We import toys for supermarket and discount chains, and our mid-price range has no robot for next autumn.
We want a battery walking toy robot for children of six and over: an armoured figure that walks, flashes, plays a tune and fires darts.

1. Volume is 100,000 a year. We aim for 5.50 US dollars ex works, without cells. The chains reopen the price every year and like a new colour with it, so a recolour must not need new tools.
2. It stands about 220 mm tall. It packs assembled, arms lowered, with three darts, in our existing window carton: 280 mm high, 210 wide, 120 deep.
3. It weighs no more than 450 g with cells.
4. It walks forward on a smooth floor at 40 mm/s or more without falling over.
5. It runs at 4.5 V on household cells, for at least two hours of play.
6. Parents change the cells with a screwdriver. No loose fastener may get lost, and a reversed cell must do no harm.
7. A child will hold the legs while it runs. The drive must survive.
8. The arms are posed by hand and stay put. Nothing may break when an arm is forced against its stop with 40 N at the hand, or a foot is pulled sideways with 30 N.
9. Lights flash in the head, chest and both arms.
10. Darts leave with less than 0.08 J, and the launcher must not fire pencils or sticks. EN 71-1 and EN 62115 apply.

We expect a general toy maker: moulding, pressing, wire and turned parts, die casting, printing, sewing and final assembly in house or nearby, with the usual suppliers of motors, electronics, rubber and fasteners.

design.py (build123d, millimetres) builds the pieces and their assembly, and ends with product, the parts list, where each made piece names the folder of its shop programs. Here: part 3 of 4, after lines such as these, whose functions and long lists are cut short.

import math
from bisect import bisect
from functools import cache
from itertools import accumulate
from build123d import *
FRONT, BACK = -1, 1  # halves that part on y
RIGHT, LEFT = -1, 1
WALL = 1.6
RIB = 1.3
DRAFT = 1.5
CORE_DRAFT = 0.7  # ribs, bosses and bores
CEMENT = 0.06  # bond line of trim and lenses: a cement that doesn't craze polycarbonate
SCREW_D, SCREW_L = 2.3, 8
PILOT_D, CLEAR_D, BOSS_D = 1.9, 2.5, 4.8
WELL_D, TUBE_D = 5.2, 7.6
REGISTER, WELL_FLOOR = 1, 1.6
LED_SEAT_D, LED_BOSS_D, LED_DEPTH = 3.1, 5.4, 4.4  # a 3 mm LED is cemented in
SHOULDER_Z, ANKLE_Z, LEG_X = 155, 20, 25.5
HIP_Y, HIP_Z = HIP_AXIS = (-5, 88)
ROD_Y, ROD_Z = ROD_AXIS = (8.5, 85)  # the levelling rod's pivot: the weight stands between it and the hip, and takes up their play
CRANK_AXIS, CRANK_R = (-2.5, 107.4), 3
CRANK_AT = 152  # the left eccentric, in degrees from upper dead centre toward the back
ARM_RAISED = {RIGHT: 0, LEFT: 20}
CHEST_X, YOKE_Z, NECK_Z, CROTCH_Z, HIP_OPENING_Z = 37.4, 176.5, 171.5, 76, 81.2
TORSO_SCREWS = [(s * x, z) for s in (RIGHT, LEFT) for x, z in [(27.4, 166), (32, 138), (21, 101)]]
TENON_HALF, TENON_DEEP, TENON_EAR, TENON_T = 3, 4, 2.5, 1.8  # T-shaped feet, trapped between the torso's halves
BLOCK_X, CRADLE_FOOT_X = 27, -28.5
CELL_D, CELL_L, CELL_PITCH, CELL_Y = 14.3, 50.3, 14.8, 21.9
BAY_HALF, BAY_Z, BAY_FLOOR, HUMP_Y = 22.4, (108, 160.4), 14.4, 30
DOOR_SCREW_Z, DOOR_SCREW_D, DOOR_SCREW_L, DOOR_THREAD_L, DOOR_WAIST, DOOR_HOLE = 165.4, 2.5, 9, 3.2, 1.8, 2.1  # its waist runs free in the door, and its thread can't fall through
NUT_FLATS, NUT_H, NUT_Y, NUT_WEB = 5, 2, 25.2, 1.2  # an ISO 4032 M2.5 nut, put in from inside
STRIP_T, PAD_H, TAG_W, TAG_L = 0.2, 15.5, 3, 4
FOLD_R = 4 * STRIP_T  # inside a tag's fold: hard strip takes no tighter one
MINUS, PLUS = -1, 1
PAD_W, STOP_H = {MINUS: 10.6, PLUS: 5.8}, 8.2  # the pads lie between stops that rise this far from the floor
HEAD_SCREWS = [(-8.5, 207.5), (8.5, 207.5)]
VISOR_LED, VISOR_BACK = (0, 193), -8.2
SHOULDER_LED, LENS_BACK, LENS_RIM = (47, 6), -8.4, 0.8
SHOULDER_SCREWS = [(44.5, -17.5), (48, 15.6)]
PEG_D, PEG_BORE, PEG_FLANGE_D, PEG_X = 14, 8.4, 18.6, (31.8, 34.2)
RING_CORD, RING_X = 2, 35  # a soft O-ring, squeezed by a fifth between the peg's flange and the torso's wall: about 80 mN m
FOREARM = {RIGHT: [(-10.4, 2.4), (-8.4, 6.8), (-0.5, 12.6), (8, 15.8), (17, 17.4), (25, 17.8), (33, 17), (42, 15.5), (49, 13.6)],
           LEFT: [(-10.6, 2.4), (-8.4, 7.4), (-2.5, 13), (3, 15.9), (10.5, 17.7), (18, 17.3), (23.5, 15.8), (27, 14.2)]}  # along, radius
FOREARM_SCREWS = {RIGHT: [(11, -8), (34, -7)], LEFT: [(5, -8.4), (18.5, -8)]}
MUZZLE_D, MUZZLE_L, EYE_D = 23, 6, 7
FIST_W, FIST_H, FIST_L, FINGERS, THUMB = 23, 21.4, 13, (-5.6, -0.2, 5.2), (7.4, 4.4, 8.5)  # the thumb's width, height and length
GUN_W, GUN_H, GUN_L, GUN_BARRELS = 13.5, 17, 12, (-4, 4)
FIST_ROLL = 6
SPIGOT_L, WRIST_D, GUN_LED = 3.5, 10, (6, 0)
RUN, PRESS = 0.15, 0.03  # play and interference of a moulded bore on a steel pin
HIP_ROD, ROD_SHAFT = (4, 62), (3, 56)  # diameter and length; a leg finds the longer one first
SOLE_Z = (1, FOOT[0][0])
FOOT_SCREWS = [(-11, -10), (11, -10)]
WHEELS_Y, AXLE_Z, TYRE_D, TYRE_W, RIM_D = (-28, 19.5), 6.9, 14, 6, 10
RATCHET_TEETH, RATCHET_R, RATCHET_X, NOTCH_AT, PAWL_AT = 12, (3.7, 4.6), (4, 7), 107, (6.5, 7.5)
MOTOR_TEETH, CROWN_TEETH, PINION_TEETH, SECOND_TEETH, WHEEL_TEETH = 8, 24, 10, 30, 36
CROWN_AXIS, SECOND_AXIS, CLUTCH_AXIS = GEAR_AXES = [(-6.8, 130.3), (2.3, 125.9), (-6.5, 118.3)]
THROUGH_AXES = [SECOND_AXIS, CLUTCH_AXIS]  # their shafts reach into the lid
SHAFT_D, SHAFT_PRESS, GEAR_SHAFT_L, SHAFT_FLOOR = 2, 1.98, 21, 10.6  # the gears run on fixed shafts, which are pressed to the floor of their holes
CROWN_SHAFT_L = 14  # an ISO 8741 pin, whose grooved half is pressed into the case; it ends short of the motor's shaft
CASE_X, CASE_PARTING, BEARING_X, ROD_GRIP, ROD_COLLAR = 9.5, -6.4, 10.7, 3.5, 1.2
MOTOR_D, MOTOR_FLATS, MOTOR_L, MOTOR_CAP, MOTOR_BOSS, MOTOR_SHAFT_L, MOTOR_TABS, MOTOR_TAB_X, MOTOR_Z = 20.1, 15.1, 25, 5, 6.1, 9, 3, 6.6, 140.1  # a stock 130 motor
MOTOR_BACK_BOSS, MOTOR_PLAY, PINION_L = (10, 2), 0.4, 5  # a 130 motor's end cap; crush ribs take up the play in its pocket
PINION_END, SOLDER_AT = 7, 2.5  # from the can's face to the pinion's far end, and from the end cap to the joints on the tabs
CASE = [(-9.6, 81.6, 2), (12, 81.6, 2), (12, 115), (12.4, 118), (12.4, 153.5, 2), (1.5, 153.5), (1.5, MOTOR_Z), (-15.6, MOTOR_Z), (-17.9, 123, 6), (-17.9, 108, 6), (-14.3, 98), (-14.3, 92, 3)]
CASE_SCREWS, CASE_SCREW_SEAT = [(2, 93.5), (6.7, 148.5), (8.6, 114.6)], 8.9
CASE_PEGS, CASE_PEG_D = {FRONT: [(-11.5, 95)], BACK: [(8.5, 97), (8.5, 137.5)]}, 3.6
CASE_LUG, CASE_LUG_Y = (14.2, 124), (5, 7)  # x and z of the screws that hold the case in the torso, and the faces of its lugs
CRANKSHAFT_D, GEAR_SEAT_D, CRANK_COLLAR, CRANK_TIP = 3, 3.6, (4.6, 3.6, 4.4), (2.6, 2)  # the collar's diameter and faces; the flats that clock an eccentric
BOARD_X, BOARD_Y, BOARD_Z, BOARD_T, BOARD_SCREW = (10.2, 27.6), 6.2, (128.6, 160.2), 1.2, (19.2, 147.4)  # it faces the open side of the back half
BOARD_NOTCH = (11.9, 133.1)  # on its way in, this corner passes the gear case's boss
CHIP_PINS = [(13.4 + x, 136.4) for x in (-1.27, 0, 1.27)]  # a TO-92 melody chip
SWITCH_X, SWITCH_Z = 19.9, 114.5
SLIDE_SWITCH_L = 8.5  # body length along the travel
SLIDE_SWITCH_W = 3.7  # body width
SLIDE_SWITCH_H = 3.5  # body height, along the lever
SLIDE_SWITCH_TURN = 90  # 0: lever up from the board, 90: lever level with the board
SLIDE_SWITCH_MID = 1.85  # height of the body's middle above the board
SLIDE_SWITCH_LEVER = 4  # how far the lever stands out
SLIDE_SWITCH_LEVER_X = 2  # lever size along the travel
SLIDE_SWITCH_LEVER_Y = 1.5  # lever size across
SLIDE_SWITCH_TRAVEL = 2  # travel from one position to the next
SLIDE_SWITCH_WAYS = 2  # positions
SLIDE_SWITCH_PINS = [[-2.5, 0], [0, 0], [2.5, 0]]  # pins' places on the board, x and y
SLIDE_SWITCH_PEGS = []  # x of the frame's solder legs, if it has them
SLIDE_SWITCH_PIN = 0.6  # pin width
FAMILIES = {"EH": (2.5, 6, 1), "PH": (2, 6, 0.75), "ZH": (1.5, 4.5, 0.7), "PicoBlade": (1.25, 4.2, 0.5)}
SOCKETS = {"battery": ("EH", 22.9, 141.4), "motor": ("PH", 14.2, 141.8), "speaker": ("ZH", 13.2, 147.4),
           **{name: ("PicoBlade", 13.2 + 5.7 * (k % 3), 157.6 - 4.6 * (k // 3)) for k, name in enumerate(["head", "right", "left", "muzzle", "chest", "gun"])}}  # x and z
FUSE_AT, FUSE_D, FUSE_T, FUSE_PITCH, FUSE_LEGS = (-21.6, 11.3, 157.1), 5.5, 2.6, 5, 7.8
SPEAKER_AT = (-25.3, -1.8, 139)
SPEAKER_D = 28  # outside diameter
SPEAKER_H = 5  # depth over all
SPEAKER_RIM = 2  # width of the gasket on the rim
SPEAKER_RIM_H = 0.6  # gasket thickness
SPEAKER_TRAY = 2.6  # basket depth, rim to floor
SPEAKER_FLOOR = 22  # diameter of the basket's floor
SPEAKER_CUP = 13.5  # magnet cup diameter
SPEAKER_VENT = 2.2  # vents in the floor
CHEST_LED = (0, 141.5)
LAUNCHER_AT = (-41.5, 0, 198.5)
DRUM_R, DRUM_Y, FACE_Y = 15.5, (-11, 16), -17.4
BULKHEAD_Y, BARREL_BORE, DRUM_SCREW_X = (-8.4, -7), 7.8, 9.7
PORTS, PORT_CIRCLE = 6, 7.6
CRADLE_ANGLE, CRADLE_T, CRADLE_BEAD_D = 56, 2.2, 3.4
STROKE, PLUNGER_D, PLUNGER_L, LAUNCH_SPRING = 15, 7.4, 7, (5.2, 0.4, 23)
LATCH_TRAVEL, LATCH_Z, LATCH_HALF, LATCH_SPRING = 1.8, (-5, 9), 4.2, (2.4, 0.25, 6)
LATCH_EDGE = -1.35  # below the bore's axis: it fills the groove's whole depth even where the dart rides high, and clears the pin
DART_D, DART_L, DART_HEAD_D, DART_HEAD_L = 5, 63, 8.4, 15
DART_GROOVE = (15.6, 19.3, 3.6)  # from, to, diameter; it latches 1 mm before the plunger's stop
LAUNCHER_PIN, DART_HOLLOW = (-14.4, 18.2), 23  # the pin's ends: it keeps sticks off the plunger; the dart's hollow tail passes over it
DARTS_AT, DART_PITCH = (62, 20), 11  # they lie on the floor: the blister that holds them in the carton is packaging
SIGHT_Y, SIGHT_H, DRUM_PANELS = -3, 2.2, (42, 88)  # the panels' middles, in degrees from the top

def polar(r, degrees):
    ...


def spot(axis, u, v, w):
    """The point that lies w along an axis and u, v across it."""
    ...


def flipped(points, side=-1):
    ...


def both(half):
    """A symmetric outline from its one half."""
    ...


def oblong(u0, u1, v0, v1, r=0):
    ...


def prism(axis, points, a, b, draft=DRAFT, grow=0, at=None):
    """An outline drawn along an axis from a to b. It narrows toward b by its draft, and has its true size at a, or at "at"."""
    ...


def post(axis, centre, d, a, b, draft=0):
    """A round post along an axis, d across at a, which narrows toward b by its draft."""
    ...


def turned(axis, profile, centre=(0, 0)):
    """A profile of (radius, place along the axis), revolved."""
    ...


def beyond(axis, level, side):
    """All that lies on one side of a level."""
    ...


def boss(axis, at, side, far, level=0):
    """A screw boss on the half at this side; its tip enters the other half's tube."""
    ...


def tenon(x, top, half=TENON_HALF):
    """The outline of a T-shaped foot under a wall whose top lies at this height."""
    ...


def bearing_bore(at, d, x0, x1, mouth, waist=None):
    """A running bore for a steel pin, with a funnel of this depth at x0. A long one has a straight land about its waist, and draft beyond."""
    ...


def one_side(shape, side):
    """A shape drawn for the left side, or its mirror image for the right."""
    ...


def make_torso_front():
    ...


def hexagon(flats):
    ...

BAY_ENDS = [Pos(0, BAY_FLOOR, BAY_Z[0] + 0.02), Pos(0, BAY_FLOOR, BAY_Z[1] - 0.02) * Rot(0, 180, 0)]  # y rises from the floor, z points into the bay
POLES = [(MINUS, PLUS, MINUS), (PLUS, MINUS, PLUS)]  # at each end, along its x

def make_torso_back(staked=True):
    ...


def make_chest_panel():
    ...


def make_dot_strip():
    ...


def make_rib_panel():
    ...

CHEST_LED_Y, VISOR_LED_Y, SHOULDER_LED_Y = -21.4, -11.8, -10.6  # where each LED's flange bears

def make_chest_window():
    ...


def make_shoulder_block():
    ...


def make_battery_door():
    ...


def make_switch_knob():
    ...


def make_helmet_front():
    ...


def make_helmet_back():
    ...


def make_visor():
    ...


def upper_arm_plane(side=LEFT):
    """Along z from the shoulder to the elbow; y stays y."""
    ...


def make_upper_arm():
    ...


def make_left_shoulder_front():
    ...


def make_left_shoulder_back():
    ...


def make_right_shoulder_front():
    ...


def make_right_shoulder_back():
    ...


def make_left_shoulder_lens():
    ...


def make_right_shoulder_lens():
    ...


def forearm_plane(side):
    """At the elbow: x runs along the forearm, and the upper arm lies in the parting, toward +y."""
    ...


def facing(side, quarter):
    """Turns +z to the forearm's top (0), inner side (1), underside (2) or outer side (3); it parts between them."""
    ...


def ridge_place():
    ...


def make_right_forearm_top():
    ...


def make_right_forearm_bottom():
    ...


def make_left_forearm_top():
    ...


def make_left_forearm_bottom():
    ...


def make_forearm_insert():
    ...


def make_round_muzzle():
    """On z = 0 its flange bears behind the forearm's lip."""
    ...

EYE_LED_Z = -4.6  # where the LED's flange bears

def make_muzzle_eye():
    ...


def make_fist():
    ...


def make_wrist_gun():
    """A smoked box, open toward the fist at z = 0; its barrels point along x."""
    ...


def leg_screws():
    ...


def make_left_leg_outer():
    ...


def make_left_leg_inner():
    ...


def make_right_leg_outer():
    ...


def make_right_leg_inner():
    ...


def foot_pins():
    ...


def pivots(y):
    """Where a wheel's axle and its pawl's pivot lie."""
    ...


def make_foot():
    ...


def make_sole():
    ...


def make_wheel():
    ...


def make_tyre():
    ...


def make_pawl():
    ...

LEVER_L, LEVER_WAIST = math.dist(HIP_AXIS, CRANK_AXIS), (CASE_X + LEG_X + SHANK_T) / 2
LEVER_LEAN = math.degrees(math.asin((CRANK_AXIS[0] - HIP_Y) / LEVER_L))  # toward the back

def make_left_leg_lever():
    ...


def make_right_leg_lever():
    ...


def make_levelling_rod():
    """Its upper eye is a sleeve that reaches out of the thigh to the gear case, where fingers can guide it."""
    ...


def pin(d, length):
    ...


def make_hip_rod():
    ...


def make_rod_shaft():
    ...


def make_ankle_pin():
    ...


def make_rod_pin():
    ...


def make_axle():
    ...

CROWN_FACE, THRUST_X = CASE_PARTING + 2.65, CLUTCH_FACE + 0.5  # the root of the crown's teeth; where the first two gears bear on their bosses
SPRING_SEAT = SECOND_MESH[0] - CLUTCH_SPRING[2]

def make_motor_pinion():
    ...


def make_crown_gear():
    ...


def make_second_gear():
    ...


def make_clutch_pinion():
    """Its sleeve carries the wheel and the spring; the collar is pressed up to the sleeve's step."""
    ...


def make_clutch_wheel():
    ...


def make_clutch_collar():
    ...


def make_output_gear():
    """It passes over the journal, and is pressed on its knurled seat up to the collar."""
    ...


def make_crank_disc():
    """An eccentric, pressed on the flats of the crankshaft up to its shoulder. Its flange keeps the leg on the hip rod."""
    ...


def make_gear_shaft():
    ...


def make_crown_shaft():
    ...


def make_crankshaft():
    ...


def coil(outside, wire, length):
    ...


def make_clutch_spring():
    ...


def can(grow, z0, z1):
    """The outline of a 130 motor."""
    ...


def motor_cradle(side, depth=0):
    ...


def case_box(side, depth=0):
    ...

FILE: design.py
def motor_pocket(side):
    """Room for a 130 motor's can, its front boss with the pinion, and its back boss with the tabs."""
    y, half, end, back = CROWN_AXIS[0], (MOTOR_FLATS + MOTOR_PLAY) / 2, MOTOR_Z + MOTOR_L + MOTOR_PLAY, (MOTOR_BACK_BOSS[0] + MOTOR_PLAY) / 2
    flats = prism("x", oblong(y - half, y + half, MOTOR_Z, end), CASE_PARTING - side, CASE_PARTING + side * 11, CORE_DRAFT, 0, CASE_PARTING + side * 8)
    return [flats & post("z", (CASE_PARTING, y), MOTOR_D + MOTOR_PLAY, MOTOR_Z - 1, end + 1), post("z", (CASE_PARTING, y), MOTOR_BOSS + 0.14, MOTOR_Z - PINION_END - 0.3, MOTOR_Z + 1),
            prism("x", oblong(y - back, y + back, end - 1, end + 3), CASE_PARTING - side, CASE_PARTING + side * 8, CORE_DRAFT, 0, CASE_PARTING + side * 8)]


def crush_ribs(side):
    """Ramps that press the motor against the front of its pocket, and centre its back end; a longer or fatter one flattens them."""
    y, end, at = CROWN_AXIS[0], MOTOR_Z + MOTOR_L, lambda deep: CASE_PARTING + side * deep
    ramp = lambda level, way: [(at(0.3), level + way * (MOTOR_PLAY + 0.2)), (at(3), level), (at(5.5), level - way * 0.03), (at(9), level - way * 0.06), (at(9), level + way * (MOTOR_PLAY + 0.2))]
    ribs = [prism("y", ramp(end, 1), y + s * 5.8, y + s * 6.6, 0) for s in (-1, 1)]
    return ribs + [prism("z", ramp(y + s * MOTOR_FLATS / 2, s), end - MOTOR_CAP - 2, end - MOTOR_CAP - 1.2, 0) & motor_cradle(side, 0.6) for s in (-1, 1)]


def case_lug(side):
    (x, z), r = CASE_LUG, CLEAR_D / 2
    slot = [(x - r, z - r, r - 0.1), (x + 4, z - r - 0.1), (x + 4, z + r + 0.1), (x - r, z + r, r - 0.1)]
    return one_side(prism("x", oblong(*CASE_LUG_Y, z - 3.3, z + 3.3), CASE_X - 0.9, x + 2.6, CORE_DRAFT, at=x) - prism("y", slot, 0, 10, 0), side)


def gear_case(side):
    wall, face, rods = side * (CASE_X - RIB), side * CASE_X, [(HIP_AXIS, HIP_ROD[0]), (ROD_AXIS, ROD_SHAFT[0])]
    in_wall, (y, z), shafts = wall + side * 0.4, CROWN_AXIS, GEAR_AXES if side == LEFT else THROUGH_AXES
    with BuildPart() as case:
        add(case_box(side))
        add([post("x", at, 4.6, in_wall, SHAFT_FLOOR + 0.9 if side == LEFT else -BEARING_X) for at in shafts])
        add(post("x", CRANK_AXIS, 6.4, in_wall, side * BEARING_X))
        add([post("x", at, CASE_PEG_D, in_wall, side * (CASE_X + 1.8)) for pegs in CASE_PEGS.values() for at in pegs])
        add([motor_cradle(side), case_lug(side)])
        if side == RIGHT:
            add(prism("x", oblong(y - 4.2, y + 4.2, MOTOR_Z - PINION_END - 1.4, MOTOR_Z), in_wall, -BEARING_X, 3))  # a hood over the pinion
        for room in [prism("x", CASE, CASE_PARTING - side, wall, CORE_DRAFT, -RIB, CASE_PARTING), *motor_pocket(side)]:
            add(room, mode=Mode.SUBTRACT)
        add(crush_ribs(side))
        add(post("x", HIP_AXIS, HIP_ROD[0] + 3.4, CASE_PARTING, in_wall, -CORE_DRAFT))
        add(prism("x", oblong(ROD_Y - 3, ROD_Y + 2.6, ROD_Z - 2.6, ROD_Z + 3, 0.8), CASE_PARTING, in_wall, -CORE_DRAFT))
        if side == LEFT:
            add([boss("x", at, side, in_wall, CASE_PARTING) for at in CASE_SCREWS])
            add([post("x", at, 4.6, THRUST_X + 0.1, in_wall, -CORE_DRAFT) for at in (CROWN_AXIS, SECOND_AXIS)])
            add([post("x", at, SHAFT_PRESS, 0, SHAFT_FLOOR) for at in shafts], mode=Mode.SUBTRACT)
            for at, d in rods:
                add([post("x", at, d + 0.45, CASE_PARTING, ROD_GRIP, CORE_DRAFT), post("x", at, d - PRESS, 0, face), post("x", at, d + ROD_COLLAR + 0.2, face - ROD_COLLAR, face)], mode=Mode.SUBTRACT)
        else:
            add(prism("x", oblong(y - RIB / 2, y + RIB / 2, z - 4.4, z - 2.1), CROWN_FACE - 0.1, in_wall, -CORE_DRAFT))  # keeps the crown gear out of the pinion's roots
            add([post("x", at, 6.6, CASE_PARTING, wall - 0.3, -CORE_DRAFT) for at in CASE_SCREWS])
            add([post("x", at, d, start, end) for at in CASE_SCREWS for d, start, end in
                 ((BOSS_D + 0.16, CASE_PARTING, CASE_PARTING - REGISTER), (CLEAR_D, CASE_PARTING, face), (BOSS_D, -CASE_SCREW_SEAT, face))], mode=Mode.SUBTRACT)
            add([*(bearing_bore(at, SHAFT_D - 0.05, wall, -BEARING_X, 1) for at in shafts), *(bearing_bore(at, d - 0.05, CASE_PARTING, face, 0.5) for at, d in rods)], mode=Mode.SUBTRACT)
        add(bearing_bore(CRANK_AXIS, CRANKSHAFT_D, wall, side * BEARING_X, 0.6), mode=Mode.SUBTRACT)
    return case.part


def make_gear_case():
    return gear_case(LEFT)


def make_gear_case_lid():
    return gear_case(RIGHT)


# ---------------------------------------------------------------- launcher and darts

LATCH_Y = (DRUM_Y[0] + 0.15, BULKHEAD_Y[0] - 0.15)
DRUM_SCREWS = [(-DRUM_SCREW_X, 0), (DRUM_SCREW_X, 0)]
SPRING_FRONT = BULKHEAD_Y[1] + WALL
CRADLE_TIPS = [(s * out, 0.5 - down) for down, out in [polar(DRUM_R + CRADLE_T - 0.4, CRADLE_ANGLE)] for s in (RIGHT, LEFT)]


def make_launcher_face():
    front, back, plate = FACE_Y, DRUM_Y[0], FACE_Y + 1.2
    with BuildPart() as face:
        add(turned("y", [(DART_D / 2 + 0.25, back - 0.1), (DART_D / 2 + 0.25, plate + 2.2), (3.3, plate + 1.6), (3.6, plate), (11.2, plate), (11.6, front), (13.3, front), (13.8, front + 0.6), (13.9, -13.8),
                         (14.6, -13.5), (14.7, back), (12.1, back), (12, plate + WALL), (4.6, plate + WALL), (4.5, back - 0.1)]))
        for k in range(PORTS):
            add(turned("y", [(1.2, plate + 0.2), (1.4, plate - 0.8), (2.1, plate - 0.8), (2.4, plate + 0.2)], polar(PORT_CIRCLE, 360 * k / PORTS)))
        add([prism("y", oblong(-0.6, 0.6, s * 4, s * 12.5), back - 0.1, plate + 1, -CORE_DRAFT) for s in (-1, 1)])  # keeps the latch in its channel
        add([post("y", at, BOSS_D, BULKHEAD_Y[0], plate + 1, -CORE_DRAFT) & post("y", (0, 0), 27, front, 0) for at in DRUM_SCREWS])
        add([post("y", at, PILOT_D, BULKHEAD_Y[0], plate + 1.4, CORE_DRAFT) for at in DRUM_SCREWS], mode=Mode.SUBTRACT)
    return face.part


def make_launcher_drum():
    (front, back), (wall0, wall1), bore = DRUM_Y, BULKHEAD_Y, BARREL_BORE / 2
    low, high = LATCH_Z[0] - LATCH_TRAVEL, LATCH_Z[1]
    channel = both([(1.4, LATCH_Z[0] - LATCH_SPRING[2]), (1.4, low), (LATCH_HALF + 0.15, low), (LATCH_HALF + 0.15, high), (2.15, high), (2.15, DRUM_R + 1)])
    with BuildPart() as drum:
        add(turned("y", [(DRUM_R - 0.9, front), (DRUM_R - 0.6, front + 0.5), (DRUM_R - 0.55, -6), (DRUM_R - 0.25, -5.6), (DRUM_R, back), (DRUM_R - WALL + 0.1, back), (DRUM_R - WALL - 0.2, wall1),
                         (bore + 1.5, wall1), (bore + 1.25, back - 0.1), (bore + 0.22, back - 0.1), (bore - 0.02, wall1), (DART_D / 2 + 0.3, wall1), (DART_D / 2 + 0.3, wall0), (DRUM_R - 2.2, wall0), (DRUM_R - 2.1, front)]))
        add([prism("y", flipped(oblong(1, 2.6, DRUM_R - 1, DRUM_R + SIGHT_H), s), back, SIGHT_Y, CORE_DRAFT) for s in (RIGHT, LEFT)])
        band = turned("y", [(DRUM_R - 0.8, SIGHT_Y), (DRUM_R + 0.25, SIGHT_Y + 0.6), (DRUM_R + 0.5, back), (DRUM_R - 0.8, back)])
        add([band & Rot(0, s * angle, 0) * prism("y", oblong(-4.6, 4.6, 0, 20), back, front, CORE_DRAFT) for angle in DRUM_PANELS for s in (RIGHT, LEFT)])
        add(prism("y", channel, wall0, front, 0, 1.2) & post("y", (0, 0), 2 * DRUM_R - 3, front - 1, 0))
        add([prism("y", channel, wall0, front - 1, 0), *(post("y", at, CLEAR_D, front, 0) for at in DRUM_SCREWS)], mode=Mode.SUBTRACT)
    return drum.part

def make_launcher_cradle():
    (front, back), x, z = DRUM_Y, CRADLE_FOOT_X - LAUNCHER_AT[0], YOKE_Z - LAUNCHER_AT[2]
    inner, outer, split = DRUM_R + 0.05, DRUM_R + CRADLE_T, TENON_DEEP
    strut = [(x - 5.5, z + 0.05), (x + 5.2, z + 0.05), (x - 2.6, -13.8), (x - 10.6, -16.4)]
    spring_end = SPRING_FRONT + LAUNCH_SPRING[2]
    with BuildPart() as cradle:
        add(turned("y", [(0, front - 1), (outer - 0.6, front - 1), (outer - 0.15, front), (outer, split), (outer - 0.15, back + WALL), (0, back + WALL)]))
        add(prism("y", oblong(-25, 25, -25, -polar(outer, CRADLE_ANGLE)[0] + 0.6), back + 3, front - 2, CORE_DRAFT), mode=Mode.INTERSECT)
        add([post("y", at, CRADLE_BEAD_D, split, end, CORE_DRAFT) for at in CRADLE_TIPS for end in (front - 1, back)])
        add([Rot(0, angle, 0) * prism("y", oblong(-0.8, 0.8, -25, 0.7 - outer), front - 2, front + 7, CORE_DRAFT) for angle in (14, 34)], mode=Mode.SUBTRACT)
        add([prism("y", strut, split, -8, CORE_DRAFT), prism("y", strut, split, 7, CORE_DRAFT), prism("y", tenon(x, z), split, -TENON_DEEP, CORE_DRAFT)])
        add(prism("y", strut, -9, split - 1, CORE_DRAFT, -1.4) - post("y", (0, 0), 2 * outer + 0.3, split, -10, CORE_DRAFT), mode=Mode.SUBTRACT)
        add(post("y", (0, 0), 2 * inner, back, front - 2, -CORE_DRAFT), mode=Mode.SUBTRACT)
        # The drum's back, with the plunger's stop, the spring's seat and the screws' tubes
        add(turned("y", [(0, BULKHEAD_Y[1] + STROKE + PLUNGER_L), (PLUNGER_D / 2 + 0.2, BULKHEAD_Y[1] + STROKE + PLUNGER_L), (PLUNGER_D / 2 + 0.3, back), (DRUM_R - 0.7, back), (DRUM_R - 0.9, back + WALL),
                         (4.6, back + WALL), (4, spring_end + WALL), (0, spring_end + WALL)]))
        add([post("y", at, TUBE_D - 0.4, BULKHEAD_Y[1], back + 1, -CORE_DRAFT) for at in DRUM_SCREWS])
        add([post("y", (0, 0), LAUNCH_SPRING[0] + 0.3, spring_end, 10, -1), *(post("y", at, WELL_D - 0.2, BULKHEAD_Y[1] + RIB, back + 3, -CORE_DRAFT) for at in DRUM_SCREWS)], mode=Mode.SUBTRACT)
        add([post("y", at, CLEAR_D, -10, 0) for at in DRUM_SCREWS], mode=Mode.SUBTRACT)
        add(post("y", (0, 0), 3.7, 10.6, spring_end + 0.5, -CORE_DRAFT))  # holds the pin, inside the spring
        add(post("y", (0, 0), SHAFT_PRESS, 10, LAUNCHER_PIN[1]), mode=Mode.SUBTRACT)
    return cradle.part


def make_plunger():
    r, pocket, hole = PLUNGER_D / 2, LAUNCH_SPRING[0] / 2 + 0.13, SHAFT_D / 2 + 0.25
    with BuildPart() as plunger:
        add(turned("z", [(hole, 0), (r - 0.3, 0), (r, 0.3), (r + 0.08, PLUNGER_L), (pocket + 0.08, PLUNGER_L), (pocket, WALL), (hole, WALL)]))
    return plunger.part


def make_launcher_pin():
    return pin(SHAFT_D, LAUNCHER_PIN[1] - LAUNCHER_PIN[0])


def make_latch():
    """Its spring lifts the lower edge of its window into the dart's groove; its top is the firing button."""
    (low, high), top, edge = LATCH_Z, DRUM_R + 1.2, LATCH_EDGE
    with BuildPart() as latch:
        add(prism("y", both([(LATCH_HALF, low), (LATCH_HALF, high), (2, high), (2, top, 0.8)]), *LATCH_Y, 0))
        add(prism("y", oblong(-2.9, 2.9, edge, DART_D / 2 + LATCH_TRAVEL + 0.6, 0.6), LATCH_Y[0] - 1, 0, 0), mode=Mode.SUBTRACT)
        add(prism("x", [(LATCH_Y[0], edge - 1.1), (LATCH_Y[0] + 1.6, edge + 0.1), (LATCH_Y[0], edge + 0.1)], -2.2, 2.2, 0), mode=Mode.SUBTRACT)  # lead-in
    return latch.part


def make_launch_spring():
    return coil(*LAUNCH_SPRING)


def make_latch_spring():
    return coil(*LATCH_SPRING)


def make_dart():
    (start, end, neck), r, head = DART_GROOVE, DART_D / 2, DART_L - DART_HEAD_L
    with BuildPart() as dart:
        add(turned("z", [(SHAFT_D / 2 + 0.5, 0), (r - 0.7, 0), (r, 1.2), (r, start), (neck / 2, start), (neck / 2, end), (r, end + 0.8), (r, head + 2),
                         (r - 0.6, head + 2.4), (r - 0.6, head + 5), (r, head + 5.4), (r, head + 8), (r - 0.8, head + 9), (0, head + 9),
                         (0, DART_HOLLOW), (SHAFT_D / 2 + 0.2, DART_HOLLOW), (SHAFT_D / 2 + 0.3, 0.5)]))
    return dart.part


def dart_head():
    r, root = DART_HEAD_D / 2, DART_L - DART_HEAD_L
    with BuildPart() as head:
        with BuildSketch(Plane.XZ):
            with BuildLine():
                Spline((3.2, root), (3.5, root + 2), (r, root + 7), (3.4, DART_L - 2.6), (0, DART_L), tangents=((0.1, 1), (-1, 0)))
                Polyline((0, DART_L), (0, root), (3.2, root))
            make_face()
        revolve(axis=Axis.Z)
    return head.part


def make_dart_tip():
    with BuildPart() as tip:
        add(dart_head())
        add(make_dart(), mode=Mode.SUBTRACT)
    return tip.part


def dart_places():
    """Each lies on its tail and its tip."""
    (x, y), tilt = DARTS_AT, math.degrees(math.atan((DART_HEAD_D - DART_D) / 2 / (DART_L - DART_HEAD_L + 7)))
    return [Pos(x + k * DART_PITCH, y, DART_D / 2 - 0.04) * Rot(90 - tilt, 0, 0) for k in range(3)]



FINGER_ROOT, FINGER_W, FINGER_GAP, FINGER_BEND, FINGER_R = 12.7, (4, 2), 1.4, 11.1, 1.2  # it tapers from root to tip, which evens the stress
FINGER_FREE = 20  # degrees further when the cell is out: the pad is held only at its foot, and springs together with the finger
FINGER_RISE = BAY_Z[1] - BAY_Z[0] - CELL_L - 2 * (STRIP_T + 0.02)
FINGER_STRAIGHT = (FINGER_RISE - FINGER_R * (1 - polar(1, FINGER_BEND)[0])) / polar(1, FINGER_BEND)[1]
FINGER_TIP = FINGER_ROOT - math.radians(FINGER_BEND) * (FINGER_R + STRIP_T / 2) - FINGER_STRAIGHT  # in the flat
LINK_BAR, FOLD_AT = (STOP_H + 0.6, 12), WALL + 0.05 - FOLD_R  # the bar passes over the stops and under the door's tongues


def contact_blank(pads):
    """The flat outline of a contact with a pad and a tag for each cell."""
    under, over = [], []
    for k, (x, pole) in enumerate(pads):
        half, first, last = PAD_W[pole] / 2, k == 0, k == len(pads) - 1
        tag = [(x - half, 0), (x - TAG_W / 2, 0), (x - TAG_W / 2, -TAG_L, 0.3), (x + TAG_W / 2, -TAG_L, 0.3), (x + TAG_W / 2, 0), (x + half, 0)]
        under += [(x - half, LINK_BAR[0], 0.5)] * (not first) + tag + [(x + half, LINK_BAR[0], 0.5)] * (not last)
        over += [(x - half, LINK_BAR[1], 0.5)] * (not first) + [(x - half, PAD_H, 1), (x + half, PAD_H, 1)] + [(x + half, LINK_BAR[1], 0.5)] * (not last)
    return under + over[::-1]


def finger_outline(x, gap=0):
    """A finger in the flat, or the window that it is cut from."""
    root, tip = (wide / 2 + gap for wide in FINGER_W)
    return [(x + u, v) for u, v in both([(tip, FINGER_TIP - gap), (root, FINGER_ROOT - 0.4), (root, FINGER_ROOT + FINGER_GAP / 2)])]


def finger_slot(x):
    """The slot that frees a finger; its ends are round, beyond the bend."""
    window, finger = (corners[3:] + corners[:3] for corners in (finger_outline(x, FINGER_GAP), finger_outline(x)))
    return [(u, v, FINGER_GAP / 2 - 0.05 if v > FINGER_ROOT else 0.2) for u, v in window + finger[::-1]]


def bent_strip(x, wide, root, radius, angle, straight):
    """A tongue that leaves the flat at y = root toward -y, and is bent up."""
    at = lambda r, a: Vector(x - wide / 2, root - polar(r, a)[1], STRIP_T + radius - polar(r, a)[0])
    run = Vector(0, -polar(straight, angle)[0], polar(straight, angle)[1])
    top, under = ([at(r, angle * k / 2) for k in range(3)] for r in (radius, radius + STRIP_T))
    tip = [top[2], top[2] + run, under[2] + run, under[2]]
    side = Face(Wire([Edge.make_three_point_arc(*top), *map(Edge.make_line, tip, tip[1:]), Edge.make_three_point_arc(*under[::-1]), Edge.make_line(under[0], top[0])]))
    return Solid.extrude(side, (wide, 0, 0))


def contact(pads, folded=True):
    """Its tags pass through the bay's floor, and are folded over behind it."""
    with BuildPart() as strip:
        add(prism("z", contact_blank(pads), 0, STRIP_T, 0))
        for x, pole in pads:
            if pole == MINUS:
                add(prism("z", finger_slot(x), -1, 1, 0), mode=Mode.SUBTRACT)
                add(prism("z", finger_outline(x, FINGER_GAP / 2), -1, 1, 0) & beyond("y", FINGER_ROOT, -1), mode=Mode.SUBTRACT)
                add(bent_strip(x, 10, FINGER_ROOT, FINGER_R, FINGER_BEND, FINGER_STRAIGHT) & prism("z", finger_outline(x), -1, 3, 0))
            if folded:
                add(prism("z", oblong(x - TAG_W, x + TAG_W, -TAG_L - 1, -FOLD_AT), -1, 1, 0), mode=Mode.SUBTRACT)
                add(bent_strip(x, TAG_W, -FOLD_AT, FOLD_R, 90, TAG_L - FOLD_AT - math.pi / 2 * (FOLD_R + STRIP_T / 2)))
    return strip.part


TERMINALS = [[(0, poles[2])] for poles in POLES]
LINKS = [list(zip((-CELL_PITCH / 2, CELL_PITCH / 2), poles)) for poles in POLES]


def make_battery_terminal():
    return contact(TERMINALS[0])


def make_plus_terminal():
    return contact(TERMINALS[1])


def make_battery_link():
    return contact(LINKS[0])


def make_upper_battery_link():
    return contact(LINKS[1])


def board_outline():
    (x0, x1), (z0, z1), (x, z) = BOARD_X, BOARD_Z, BOARD_NOTCH
    return [(x, z0), (x1, z0), (x1, z1), (x0, z1), (x0, z + x - x0), (x, z)]


def make_circuit_board():
    """Its y is the robot's z."""
    with BuildPart() as board:
        add(prism("z", board_outline(), 0, BOARD_T, 0))
        for family, x, z in SOCKETS.values():
            pitch, _, drill = FAMILIES[family]
            with Locations((x - pitch / 2, z), (x + pitch / 2, z)):
                Hole(drill / 2)
        with Locations(*CHIP_PINS):
            Hole(0.375)
        with Locations(BOARD_SCREW):
            Hole(CLEAR_D / 2)
    return board.part


def make_fuse():
    """A resettable disc; its legs point along x, level with its back."""
    with BuildPart() as fuse:
        Cylinder(FUSE_D / 2, FUSE_T)
        fillet(fuse.edges().filter_by(GeomType.CIRCLE), 0.6)
        half = FUSE_PITCH / 2
        add([prism("z", [(x, s * y) for x, y in [(0.6, 0.9), (3.3, half - 0.25), (FUSE_LEGS, half - 0.25), (FUSE_LEGS, half + 0.25), (3.1, half + 0.25), (0.3, 1.4)]], -1.25, -0.75, 0) for s in (-1, 1)])
    return fuse.part


def make_slide_switch_body():
    run = SLIDE_SWITCH_TRAVEL * (SLIDE_SWITCH_WAYS - 1)
    with BuildPart() as body:
        with Locations(Location((0, 0, SLIDE_SWITCH_MID), (SLIDE_SWITCH_TURN, 0, 0))):
            Box(SLIDE_SWITCH_L - 0.4, SLIDE_SWITCH_W - 0.4, SLIDE_SWITCH_H)  # base
            with Locations((0, 0, 0.4)):
                Box(SLIDE_SWITCH_L, SLIDE_SWITCH_W, SLIDE_SWITCH_H - 0.8)  # steel frame folded round it
            with Locations((0, 0, SLIDE_SWITCH_H / 2)):
                Box(SLIDE_SWITCH_LEVER_X + run + 0.2, SLIDE_SWITCH_LEVER_Y + 0.2, 2, mode=Mode.SUBTRACT)
        with Locations(*[(x, y, -1.2) for x, y in SLIDE_SWITCH_PINS]):
            Box(SLIDE_SWITCH_PIN, 0.4, 4)
        for x in SLIDE_SWITCH_PEGS:
            with Locations((x, 0, -1)):
                Box(0.3, 1.1, 4)
    return body.part


def make_slide_switch_lever():
    with BuildPart() as lever:  # drawn at the -x end of its travel
        with Locations(Location((-SLIDE_SWITCH_TRAVEL * (SLIDE_SWITCH_WAYS - 1) / 2, 0, SLIDE_SWITCH_MID), (SLIDE_SWITCH_TURN, 0, 0))):
            with Locations((0, 0, SLIDE_SWITCH_H / 2 - 0.95)):
                Box(SLIDE_SWITCH_LEVER_X, SLIDE_SWITCH_LEVER_Y, SLIDE_SWITCH_LEVER + 0.95, align=(Align.CENTER, Align.CENTER, Align.MIN))
    return lever.part


def make_motor():
    with BuildPart() as motor:
        add(can(0, MOTOR_CAP - MOTOR_L, 0))
        fillet(motor.faces().sort_by(Axis.Z)[-1].edges(), 0.9)
        add(can(-0.2, -MOTOR_L, MOTOR_CAP - MOTOR_L))
        add([post("z", (0, 0), MOTOR_BOSS, 0, 1.6), post("z", (0, 0), MOTOR_BACK_BOSS[0], -MOTOR_L, -MOTOR_L - MOTOR_BACK_BOSS[1])])
        add(post("z", (0, 0), SHAFT_D + 0.04, -2.6, 2), mode=Mode.SUBTRACT)
        with Locations(*[(s * MOTOR_TAB_X, 0, -MOTOR_L - MOTOR_TABS / 2) for s in (-1, 1)]):
            Box(0.4, 2, MOTOR_TABS)
    return motor.part


def make_motor_shaft():
    with BuildPart() as shaft:
        add(post("z", (0, 0), SHAFT_D, -2.5, MOTOR_SHAFT_L))
        chamfer(shaft.edges().group_by(Axis.Z)[-1], 0.2)
    return shaft.part


def make_capacitor():
    """A ceramic disc whose legs are spread to the motor's tabs."""
    with BuildPart() as capacitor:
        with Locations((0, -5.6, 0.55)):
            Cylinder(2.1, 1.8)
        fillet(capacitor.edges().filter_by(GeomType.CIRCLE), 0.7)
        add([prism("z", flipped([(1, -4.9), (MOTOR_TAB_X - 0.2, -2.2), (MOTOR_TAB_X - 0.2, 0.8), (MOTOR_TAB_X - 0.65, 0.8), (MOTOR_TAB_X - 0.65, -1.9), (0.8, -4.5)], s), -0.3, 0.15, 0) for s in (-1, 1)])
    return capacitor.part


def make_speaker_basket():
    a, b, g = SPEAKER_D / 2 - SPEAKER_RIM - 0.8, SPEAKER_FLOOR / 2, -SPEAKER_RIM_H
    with BuildPart() as basket:
        with BuildSketch(Plane.XZ):  # 0.5 mm sheet, pressed to a tray with a flat rim
            with BuildLine():
                Polyline((0, -SPEAKER_TRAY), (b, -SPEAKER_TRAY), (a, g), (SPEAKER_D / 2, g), (SPEAKER_D / 2, g - 0.5), (a + 0.5, g - 0.5), (b + 0.4, -SPEAKER_TRAY - 0.5), (0, -SPEAKER_TRAY - 0.5), close=True)
            make_face()
        revolve(axis=Axis.Z)
        with PolarLocations((SPEAKER_CUP + SPEAKER_FLOOR) / 4, 6):
            Cylinder(SPEAKER_VENT / 2, 100, mode=Mode.SUBTRACT)
        with Locations((0, 0, -SPEAKER_H)):
            Cylinder(SPEAKER_CUP / 2, SPEAKER_H - SPEAKER_TRAY, align=(Align.CENTER, Align.CENTER, Align.MIN))  # the magnet in its cup
        fillet(basket.edges().group_by(Axis.Z)[0], 0.5)
    return basket.part


def make_speaker_cone():
    a, g, c = SPEAKER_D / 2 - SPEAKER_RIM, -SPEAKER_RIM_H, SPEAKER_CUP * 0.36
    roll, low = 0.07 * SPEAKER_D, -SPEAKER_TRAY + 0.6
    with BuildPart() as cone:
        with BuildSketch(Plane.XZ):  # rim, roll, cone and dome: one curve drawn twice, 0.25 mm apart
            with BuildLine():
                for up in (0, 0.25):
                    Line((a - 0.02, g + up), (a - 0.8, g + up))
                    ThreePointArc((a - 0.8, g + up), (a - 0.8 - roll / 2, g + up + 0.1 * roll), (a - 0.8 - roll, g + up))
                    Line((a - 0.8 - roll, g + up), (c, low + up))
                    ThreePointArc((c, low + up), (c / 2, low + up + 0.19 * c), (0, low + up + 0.25 * c))
                Line((a - 0.02, g), (a - 0.02, g + 0.25))
                Line((0, low + 0.25 * c), (0, low + 0.25 * c + 0.25))
            make_face()
        revolve(axis=Axis.Z)
    return cone.part


def make_speaker_gasket():
    with BuildPart() as gasket:
        Cylinder(SPEAKER_D / 2, SPEAKER_RIM_H, align=(Align.CENTER, Align.CENTER, Align.MAX))
        Cylinder(SPEAKER_D / 2 - SPEAKER_RIM, SPEAKER_RIM_H, align=(Align.CENTER, Align.CENTER, Align.MAX), mode=Mode.SUBTRACT)
    return gasket.part


def make_speaker_terminals():
    wide = (SPEAKER_FLOOR - SPEAKER_CUP) / 2 - 0.6
    with BuildPart() as terminals:
        with Locations((0, -(SPEAKER_FLOOR + SPEAKER_CUP) / 4, -SPEAKER_TRAY - 0.5)):
            Box(SPEAKER_CUP * 0.38, wide, 0.6, align=(Align.CENTER, Align.CENTER, Align.MAX))
        with Locations((-SPEAKER_CUP * 0.1, -(SPEAKER_FLOOR + SPEAKER_CUP) / 4, -SPEAKER_TRAY - 1.1), (SPEAKER_CUP * 0.1, -(SPEAKER_FLOOR + SPEAKER_CUP) / 4, -SPEAKER_TRAY - 1.1)):
            Cylinder(min(wide, SPEAKER_CUP * 0.2) * 0.4, 0.2, align=(Align.CENTER, Align.CENTER, Align.MAX))  # solder
    return terminals.part


LED_LEGS, LED_PITCH = 4, 2.5


def make_led():
    with BuildPart() as led:
        add(post("z", (0, 0), 3, 1, 5.16))
        fillet(led.edges().group_by(Axis.Z)[-1], 1.35)
        add(post("z", (0, 0), 3.8, 0, 1))
        with Locations(*[(s * LED_PITCH / 2, 0, -LED_LEGS / 2) for s in (-1, 1)]):
            Box(0.5, 0.5, LED_LEGS)
    return led.part


def make_friction_ring():
    with BuildPart() as ring:
        Torus((PEG_D + RING_CORD) / 2, RING_CORD / 2)
    return ring.part


def make_cell():
    r = CELL_D / 2
    with BuildPart() as cell:
        add(turned("z", [(0, 0), (r - 0.4, 0), (r, 0.5), (r, CELL_L - 1.7), (r - 0.4, CELL_L - 1.2), (2.55, CELL_L - 1.2), (2.55, CELL_L), (0, CELL_L)]))
    return cell.part


def make_screw():
    with BuildPart() as screw:
        add(turned("z", [(0, -SCREW_L), (0.25, -SCREW_L), (SCREW_D / 2, 1.8 - SCREW_L), (SCREW_D / 2, 0), (2.2, 0), (2.2, 1.1), (1.45, 1.9), (0, 1.9)]))
        with Locations((0, 0, 1.9)):
            Box(2.4, 0.55, 2, mode=Mode.SUBTRACT)
            Box(0.55, 2.4, 2, mode=Mode.SUBTRACT)
    return screw.part


def make_door_screw():
    r, waist, thread = DOOR_SCREW_D / 2, DOOR_WAIST / 2, DOOR_THREAD_L - DOOR_SCREW_L
    with BuildPart() as screw:
        add(turned("z", [(0, -DOOR_SCREW_L), (r - 0.3, -DOOR_SCREW_L), (r, 0.3 - DOOR_SCREW_L), (r, thread), (waist, thread), (waist, 0), (2.5, 0), (2.5, 0.9), (1.5, 2.1), (0, 2.1)]))
        with Locations((0, 0, 2.1)):
            Box(2.6, 0.6, 2.4, mode=Mode.SUBTRACT)
            Box(0.6, 2.6, 2.4, mode=Mode.SUBTRACT)
    return screw.part


def make_door_nut():
    with BuildPart() as nut:
        add(prism("z", hexagon(NUT_FLATS), 0, NUT_H, 0))
        add(turned("z", [(0, 0), (NUT_FLATS / 2, 0), (2.9, 0.3), (2.9, NUT_H - 0.3), (NUT_FLATS / 2, NUT_H), (0, NUT_H)]), mode=Mode.INTERSECT)
        Hole(DOOR_SCREW_D / 2)
    return nut.part


# ---------------------------------------------------------------- where everything stands

SIDES = {LEFT: "left", RIGHT: "right"}
X, Y, Z = Vector(1, 0, 0), Vector(0, 1, 0), Vector(0, 0, 1)


def on_x(centre, angle=0, x=0):
    """For a piece that turns about x; its own x points this many degrees from +y toward +z."""
    return Plane((x, *centre), x_dir=(0, *polar(1, angle)), z_dir=X).location


def toward(axis, at, w, side):
    """For a screw or lamp whose own z points along an axis."""
    return Plane(spot(axis, *at, w), x_dir=Y if axis == "x" else X, z_dir=spot(axis, 0, 0, side)).location


def point(place, *at):
    return (place * Pos(*at)).position


def way(place, direction):
    return point(place, direction) - place.position


def meshed(angle, count, centre, other_count, other_centre):
    """The angle at which a gear's teeth lie in those of its mate."""
    line = math.degrees(math.atan2(other_centre[1] - centre[1], other_centre[0] - centre[0]))
    return line + 180 - (180 - (line - angle) * count) / other_count


CRANK_ANGLE = 90 - LEVER_LEAN - CRANK_AT
CLUTCH_ANGLE = meshed(CRANK_ANGLE, WHEEL_TEETH, CRANK_AXIS, PINION_TEETH, CLUTCH_AXIS)
SECOND_ANGLE = meshed(CLUTCH_ANGLE, WHEEL_TEETH, CLUTCH_AXIS, PINION_TEETH, SECOND_AXIS)
CROWN_ANGLE = meshed(SECOND_ANGLE, SECOND_TEETH, SECOND_AXIS, PINION_TEETH, CROWN_AXIS)
MOTOR_ANGLE = (180 - (CROWN_ANGLE - 90) * CROWN_TEETH) / MOTOR_TEETH
MOTOR = Pos(CASE_PARTING, CROWN_AXIS[0], MOTOR_Z) * Rot(0, 180, 0)
SWING_MOST = math.degrees(math.asin(CRANK_R / LEVER_L))
SWING = {s: -math.degrees(math.atan2(s * polar(CRANK_R, CRANK_AT)[1], LEVER_L + s * polar(CRANK_R, CRANK_AT)[0])) for s in SIDES}
HIP = {s: Pos(0, *HIP_AXIS) * Rot(SWING[s], 0, 0) for s in SIDES}
LEGS = {s: HIP[s] * Pos(s * LEG_X, -HIP_Y, -HIP_Z) for s in SIDES}
FEET = {s: Pos(point(LEGS[s], 0, *foot_pins()[0]) - Vector(0, *foot_pins()[0])) for s in SIDES}
HALF_TURN = {s: Rot(0, 0, 90 - 90 * s) for s in SIDES}  # for a piece that serves both sides
ARMS = {s: Pos(0, 0, SHOULDER_Z) * Rot(-ARM_RAISED[s], 0, 0) for s in SIDES}
UPPER_ARMS = {s: ARMS[s] * upper_arm_plane(s).location * HALF_TURN[s] for s in SIDES}
FOREARMS = {s: ARMS[s] * forearm_plane(s).location for s in SIDES}
ROUND_MUZZLE = FOREARMS[RIGHT] * Pos(FOREARM[RIGHT][-1][0] - WALL, 0, 0) * Rot(0, 90, 0)
MUZZLE_EYE = ROUND_MUZZLE * Pos(0, 0, WALL + MUZZLE_L - 0.4)
FIST = FOREARMS[LEFT] * facing(LEFT, 0) * Rot(-FIST_ROLL, 0, 0) * Pos(FOREARM[LEFT][-1][0], 0, 0)
GUN = FIST * Pos(0, FIST_W / 2 + CEMENT / 2, 0) * Rot(0, 0, -DRAFT) * Rot(-90, 0, 0)
LAUNCHER, BOARD = Pos(LAUNCHER_AT), Plane.XZ.offset(-BOARD_Y).location
SWITCH = Plane((SWITCH_X, 0, SWITCH_Z + SLIDE_SWITCH_MID), x_dir=-Y, z_dir=-Z).location
FUSE = Plane(FUSE_AT, x_dir=X, z_dir=-Y).location
SPEAKER = Plane(SPEAKER_AT, x_dir=Y, z_dir=-X).location
WHEELS = [(s, end, FEET[s] * on_x(pivots(y)[0], NOTCH_AT), FEET[s] * on_x(pivots(y)[1])) for s in SIDES for end, y in zip(("toe", "heel"), WHEELS_Y)]
LAMPS = {"head": toward("y", VISOR_LED, VISOR_LED_Y + 1, FRONT), "chest": toward("y", CHEST_LED, CHEST_LED_Y + 1, FRONT),
         **{SIDES[s]: ARMS[s] * toward("y", (s * SHOULDER_LED[0], SHOULDER_LED[1]), SHOULDER_LED_Y + 1, FRONT) for s in SIDES},
         "gun": GUN * Pos(*GUN_LED, GUN_W - WALL - LED_DEPTH - 1) * Rot(0, 0, 90), "muzzle": MUZZLE_EYE * Pos(0, 0, EYE_LED_Z - 1) * Rot(0, 0, 90)}
SEAT = REGISTER + WELL_FLOOR
SCREWS = {"torso": [toward("y", at, SEAT, BACK) for at in TORSO_SCREWS],
          "head": [toward("y", at, SEAT, BACK) for at in HEAD_SCREWS],
          "case": [toward("x", at, -CASE_SCREW_SEAT, RIGHT) for at in CASE_SCREWS],
          "launcher": [LAUNCHER * toward("y", at, BULKHEAD_Y[1] + RIB, BACK) for at in DRUM_SCREWS],
          "walker": [toward("y", at, CASE_LUG_Y[0], FRONT) for at in both([CASE_LUG])],
          "board": [toward("y", BOARD_SCREW, BOARD_Y - BOARD_T, FRONT)],
          **{f"{SIDES[s]} shoulder": [ARMS[s] * toward("y", at, SEAT, BACK) for at in flipped(SHOULDER_SCREWS, s)] for s in SIDES},
          **{f"{SIDES[s]} forearm": [FOREARMS[s] * toward("z", at, s * SEAT, s) for at in FOREARM_SCREWS[s]] for s in SIDES},
          **{f"{SIDES[s]} leg": [LEGS[s] * toward("x", at, -s * SEAT, -s) for at in leg_screws()] for s in SIDES},
          **{f"{SIDES[s]} foot": [FEET[s] * toward("z", at, SOLE_Z[1] + 3.4 - SEAT, -1) for at in FOOT_SCREWS] for s in SIDES}}

if __name__ == "__main__":
    screw, led, cell, friction_ring, dart, dart_tip = make_screw(), make_led(), make_cell(), make_friction_ring(), make_dart(), make_dart_tip()
    foot, sole, wheel, tyre, pawl, axle = make_foot(), make_sole(), make_wheel(), make_tyre(), make_pawl(), make_axle()
    rod, ankle_pin, rod_pin, upper_arm, gear_shaft, crank_disc = make_levelling_rod(), make_ankle_pin(), make_rod_pin(), make_upper_arm(), make_gear_shaft(), make_crank_disc()
    assembly = Compound(children=[
        Pos() * make_torso_back(),  # Torso back-1
        Pos() * make_torso_front(),  # Torso front-1
        Pos() * make_chest_panel(),  # Chest panel-1
        Pos() * make_dot_strip(),  # Dot strip-1
        Pos() * make_rib_panel(),  # Rib panel-1
        Pos() * make_chest_window(),  # Chest window-1
        Pos() * make_shoulder_block(),  # Shoulder block-1
        Pos() * make_helmet_front(),  # Helmet front-1
        Pos() * make_helmet_back(),  # Helmet back-1
        Pos() * make_visor(),  # Visor-1
        ARMS[LEFT] * make_left_shoulder_front(),  # Left shoulder front-1
        ARMS[LEFT] * make_left_shoulder_back(),  # Left shoulder back-1
        ARMS[LEFT] * make_left_shoulder_lens(),  # Left shoulder lens-1
        ARMS[RIGHT] * make_right_shoulder_front(),  # Right shoulder front-1
        ARMS[RIGHT] * make_right_shoulder_back(),  # Right shoulder back-1
        ARMS[RIGHT] * make_right_shoulder_lens(),  # Right shoulder lens-1
        *[on_x((0, SHOULDER_Z), 0, s * RING_X) * friction_ring for s in SIDES],  # Friction ring
        *[UPPER_ARMS[s] * upper_arm for s in SIDES],  # Upper arm
        FOREARMS[LEFT] * make_left_forearm_top(),  # Left forearm top-1
        FOREARMS[LEFT] * make_left_forearm_bottom(),  # Left forearm bottom-1
        FIST * make_fist(),  # Fist-1
        GUN * make_wrist_gun(),  # Wrist gun-1
        FOREARMS[RIGHT] * make_right_forearm_top(),  # Right forearm top-1
        FOREARMS[RIGHT] * make_right_forearm_bottom(),  # Right forearm bottom-1
        FOREARMS[RIGHT] * ridge_place() * Pos(0, 0, CEMENT / 2 - 0.3) * make_forearm_insert(),  # Forearm insert-1
        ROUND_MUZZLE * make_round_muzzle(),  # Round muzzle-1
        MUZZLE_EYE * make_muzzle_eye(),  # Muzzle eye-1
        LEGS[LEFT] * make_left_leg_outer(),  # Left leg outer-1
        LEGS[LEFT] * make_left_leg_inner(),  # Left leg inner-1
        LEGS[RIGHT] * make_right_leg_outer(),  # Right leg outer-1
        LEGS[RIGHT] * make_right_leg_inner(),  # Right leg inner-1
        HIP[LEFT] * make_left_leg_lever(),  # Left leg lever-1
        HIP[RIGHT] * make_right_leg_lever(),  # Right leg lever-1
        *[Pos(s * LEG_X, *ROD_AXIS) * Rot(SWING[s], 0, 0) * HALF_TURN[s] * rod for s in SIDES],  # Levelling rod
        *[FEET[s] * foot for s in SIDES],  # Foot
        *[FEET[s] * sole for s in SIDES],  # Sole
        *[FEET[s] * on_x(foot_pins()[0]) * ankle_pin for s in SIDES],  # Ankle pin
        *[FEET[s] * on_x(foot_pins()[1]) * rod_pin for s in SIDES],  # Rod pin
        *[place * wheel for _, _, place, _ in WHEELS],  # Wheel
        *[place * tyre for _, _, place, _ in WHEELS],  # Tyre
        *[place * pawl for _, _, _, place in WHEELS],  # Pawl
        *[place * axle for _, _, place, _ in WHEELS],  # Axle
        Pos() * make_gear_case(),  # Gear case-1
        Pos() * make_gear_case_lid(),  # Gear case lid-1
        on_x(HIP_AXIS) * make_hip_rod(),  # Hip rod-1
        on_x(ROD_AXIS) * make_rod_shaft(),  # Rod shaft-1
        MOTOR * make_motor(),  # Motor-1
        MOTOR * make_motor_shaft(),  # Motor shaft-1
        Pos(CASE_PARTING, CROWN_AXIS[0], MOTOR_Z + MOTOR_L + SOLDER_AT - 0.1) * make_capacitor(),  # Capacitor-1
        Pos(CASE_PARTING, CROWN_AXIS[0], MOTOR_Z - PINION_END) * Rot(0, 0, MOTOR_ANGLE) * make_motor_pinion(),  # Motor pinion-1
        *[on_x(at, 0, SHAFT_FLOOR - GEAR_SHAFT_L / 2) * gear_shaft for at in THROUGH_AXES],  # Gear shaft
        on_x(CROWN_AXIS, 0, SHAFT_FLOOR - CROWN_SHAFT_L / 2) * make_crown_shaft(),  # Crown shaft-1
        on_x(CROWN_AXIS, CROWN_ANGLE) * make_crown_gear(),  # Crown gear-1
        on_x(SECOND_AXIS, SECOND_ANGLE) * make_second_gear(),  # Second gear-1
        on_x(CLUTCH_AXIS, CLUTCH_ANGLE) * make_clutch_wheel(),  # Clutch wheel-1
        on_x(CLUTCH_AXIS, CLUTCH_ANGLE) * make_clutch_pinion(),  # Clutch pinion-1
        on_x(CLUTCH_AXIS, 0, SPRING_SEAT) * make_clutch_spring(),  # Clutch spring-1
        on_x(CLUTCH_AXIS) * make_clutch_collar(),  # Clutch collar-1
        on_x(CRANK_AXIS, CRANK_ANGLE) * make_crankshaft(),  # Crankshaft-1
        on_x(CRANK_AXIS, CRANK_ANGLE) * make_output_gear(),  # Output gear-1
        *[on_x(CRANK_AXIS, CRANK_ANGLE) * Rot(0, 90 - 90 * s, 0) * crank_disc for s in SIDES],  # Crank disc
        LAUNCHER * make_launcher_cradle(),  # Launcher cradle-1
        LAUNCHER * toward("y", (0, 0), sum(LAUNCHER_PIN) / 2, BACK) * make_launcher_pin(),  # Launcher pin-1

        LAUNCHER * make_launcher_drum(),  # Launcher drum-1
        LAUNCHER * make_launcher_face(),  # Launcher face-1
        LAUNCHER * toward("y", (0, 0), BULKHEAD_Y[1], BACK) * make_plunger(),  # Plunger-1
        LAUNCHER * toward("y", (0, 0), SPRING_FRONT, BACK) * make_launch_spring(),  # Launch spring-1
        LAUNCHER * make_latch(),  # Latch-1
        LAUNCHER * Pos(0, sum(LATCH_Y) / 2, LATCH_Z[0] - LATCH_SPRING[2]) * make_latch_spring(),  # Latch spring-1
        *[place * dart for place in dart_places()],  # Dart
        *[place * dart_tip for place in dart_places()],  # Dart tip
        Pos() * make_battery_door(),  # Battery door-1
        toward("y", (0, DOOR_SCREW_Z), HUMP_Y + WALL, BACK) * make_door_screw(),  # Door screw-1
        toward("y", (0, DOOR_SCREW_Z), NUT_Y, FRONT) * make_door_nut(),  # Door nut-1
        BAY_ENDS[0] * Pos(CELL_PITCH, 0, 0) * make_battery_terminal(),  # Battery terminal-1
        BAY_ENDS[1] * Pos(CELL_PITCH, 0, 0) * make_plus_terminal(),  # Plus terminal-1
        BAY_ENDS[0] * Pos(-CELL_PITCH / 2, 0, 0) * make_battery_link(),  # Battery link-1
        BAY_ENDS[1] * Pos(-CELL_PITCH / 2, 0, 0) * make_upper_battery_link(),  # Upper battery link-1
        *[BAY_ENDS[k != 0] * Pos(-k * CELL_PITCH, CELL_Y - BAY_FLOOR, STRIP_T + CELL_L) * Rot(180, 0, 0) * cell for k in (1, 0, -1)],  # Cell
        FUSE * make_fuse(),  # Fuse-1
        BOARD * make_circuit_board(),  # Circuit board-1
        SWITCH * make_slide_switch_body(),  # Switch-1
        SWITCH * make_slide_switch_lever(),  # Switch lever-1
        Pos(0, SLIDE_SWITCH_TRAVEL / 2, SWITCH_Z) * make_switch_knob(),  # Switch knob-1
        SPEAKER * make_speaker_basket(),  # Speaker basket-1
        SPEAKER * make_speaker_cone(),  # Speaker cone-1
        SPEAKER * make_speaker_gasket(),  # Speaker gasket-1
        SPEAKER * make_speaker_terminals(),  # Speaker terminals-1
        *[place * led for place in LAMPS.values()],  # LED
        *[place * screw for places in SCREWS.values() for place in places],  # Screw
    ])

    WHITE, SILVER, RED, BLACK, SMOKED, NATURAL = "#f4f4f6 plastic", "#b9bdc4 plastic", "#d0161c plastic", "#1b1c1f plastic", "#101114 plastic", "#eeeadf plastic"
    MADE = {
        ("ABS", WHITE): ["Torso back", "Torso front", "Helmet front", "Helmet back", "Left shoulder front", "Left shoulder back", "Right shoulder front", "Right shoulder back",
                         "Left forearm top", "Left forearm bottom", "Right forearm top", "Right forearm bottom", "Left leg outer", "Left leg inner", "Right leg outer", "Right leg inner",
                         "Fist", "Foot", "Sole", "Levelling rod", "Launcher cradle", "Battery door"],
        ("ABS", SILVER): ["Chest panel", "Shoulder block", "Upper arm"],
        ("ABS", RED): ["Dot strip", "Rib panel", "Switch knob"],
        ("PC", RED): ["Muzzle eye"],  # tinted, to pass its lamp's light
        ("ABS", BLACK): ["Launcher drum", "Launcher face", "Round muzzle", "Forearm insert"],
        ("PC", SMOKED): ["Visor", "Chest window", "Left shoulder lens", "Right shoulder lens", "Wrist gun"],
        ("acetal (POM)", NATURAL): ["Crown gear", "Clutch wheel", "Output gear", "Clutch collar", "Crank disc", "Wheel"],
        ("acetal (POM)", BLACK): ["Gear case", "Gear case lid", "Latch", "Plunger"],
        ("PA6", NATURAL): ["Motor pinion", "Second gear", "Clutch pinion", "Pawl"],
        ("PA6-GF30", NATURAL): ["Left leg lever", "Right leg lever"],
        ("PP", "#23272e plastic"): ["Dart"],
        ("TPE", "#23272e plastic"): ["Dart tip", "Tyre"],
        ("cold-heading steel C10C", "nickel"): ["Ankle pin", "Rod pin", "Axle", "Gear shaft", "Launcher pin"],
        ("alloy steel 42CrMo4", "nickel"): ["Hip rod", "Rod shaft", "Crankshaft"],
        ("stainless steel 304", "stainless steel"): ["Clutch spring", "Launch spring", "Latch spring"],
        ("stainless spring steel 301", "nickel"): ["Battery terminal", "Plus terminal", "Battery link", "Upper battery link"],
        ("FR4", "green"): ["Circuit board"],
    }
    MOTOR_NAME, SWITCH_NAME = "small brushed DC motor 130, 4.5 V, 11000 rpm, knurled shaft", "slide switch SPDT, 8.5 x 3.7, 2 mm travel, lever 4, right angle, 0.5 A"
    SPEAKER_NAME = "small loudspeaker 28 x 5, 32 ohm, 0.5 W"
    pieces = {name: {"folder": name.lower().replace(" ", "_"), "material": material, "finish": finish} for (material, finish), names in MADE.items() for name in names}
    pieces |= {
        "Motor": {"bought": MOTOR_NAME, "material": "steel", "finish": "zinc steel", "grams": 16.6},
        "Motor shaft": {"bought": MOTOR_NAME, "material": "steel", "finish": "steel", "grams": 0.27},
        "Crown shaft": {"bought": f"grooved pin {SHAFT_D} x {CROWN_SHAFT_L}, half-length reverse taper, steel, ISO 8741", "material": "steel", "finish": "zinc steel", "grams": 0.34},
        "Capacitor": {"bought": "ceramic disc capacitor 100 nF 50 V", "material": "ceramic", "finish": "#c9772b plastic", "grams": 0.1},
        "Switch": {"bought": SWITCH_NAME, "material": "zinc steel", "finish": "zinc steel", "grams": 0.24},
        "Switch lever": {"bought": SWITCH_NAME, "material": "pom", "finish": "black plastic", "grams": 0.04},
        "Speaker basket": {"bought": SPEAKER_NAME, "material": "zinc steel", "finish": "zinc steel", "grams": 5.2},
        "Speaker cone": {"bought": SPEAKER_NAME, "material": "paper or polyester film", "finish": "black", "grams": 0.16, "flexible": True},
        "Speaker gasket": {"bought": SPEAKER_NAME, "material": "grey board", "finish": "grey", "grams": 0.08},
        "Speaker terminals": {"bought": SPEAKER_NAME, "material": "epoxy board with solder pads", "finish": "green", "grams": 0.03},
        "Friction ring": {"bought": f"ORING {PEG_D}x{RING_CORD}", "material": "silicone"},  # 40 Shore A, greased
        "LED": {"bought": "LED 3"},  # the self-flashing, colour-changing kind
        "Cell": {"bought": "CELL AA", "grams": 23},
        "Screw": {"bought": f"TAPPING {SCREW_D}x{SCREW_L}"},
        "Door screw": {"bought": f"captive pan head screw M{DOOR_SCREW_D} x {DOOR_SCREW_L}, waisted, cross recess", "material": "steel", "finish": "nickel", "grams": 0.45,
                       "threads": [{"male": True, "d": DOOR_SCREW_D, "pitch": 0.45, "from": [0, 0, DOOR_THREAD_L - DOOR_SCREW_L], "to": [0, 0, -DOOR_SCREW_L]}]},
        "Door nut": {"bought": f"ISO4032 M{DOOR_SCREW_D}"},
        "Fuse": {"bought": "resettable fuse (PTC), radial leads, 0.5 A hold, 16 V", "material": "epoxy", "finish": "#d9a92b plastic", "grams": 0.2},
    }
    contacts = MADE["stainless spring steel 301", "nickel"]
    for name in contacts:
        pieces[name] |= {"flexible": name != "Plus terminal", "set": True}
    pieces["Torso back"]["set"] = True
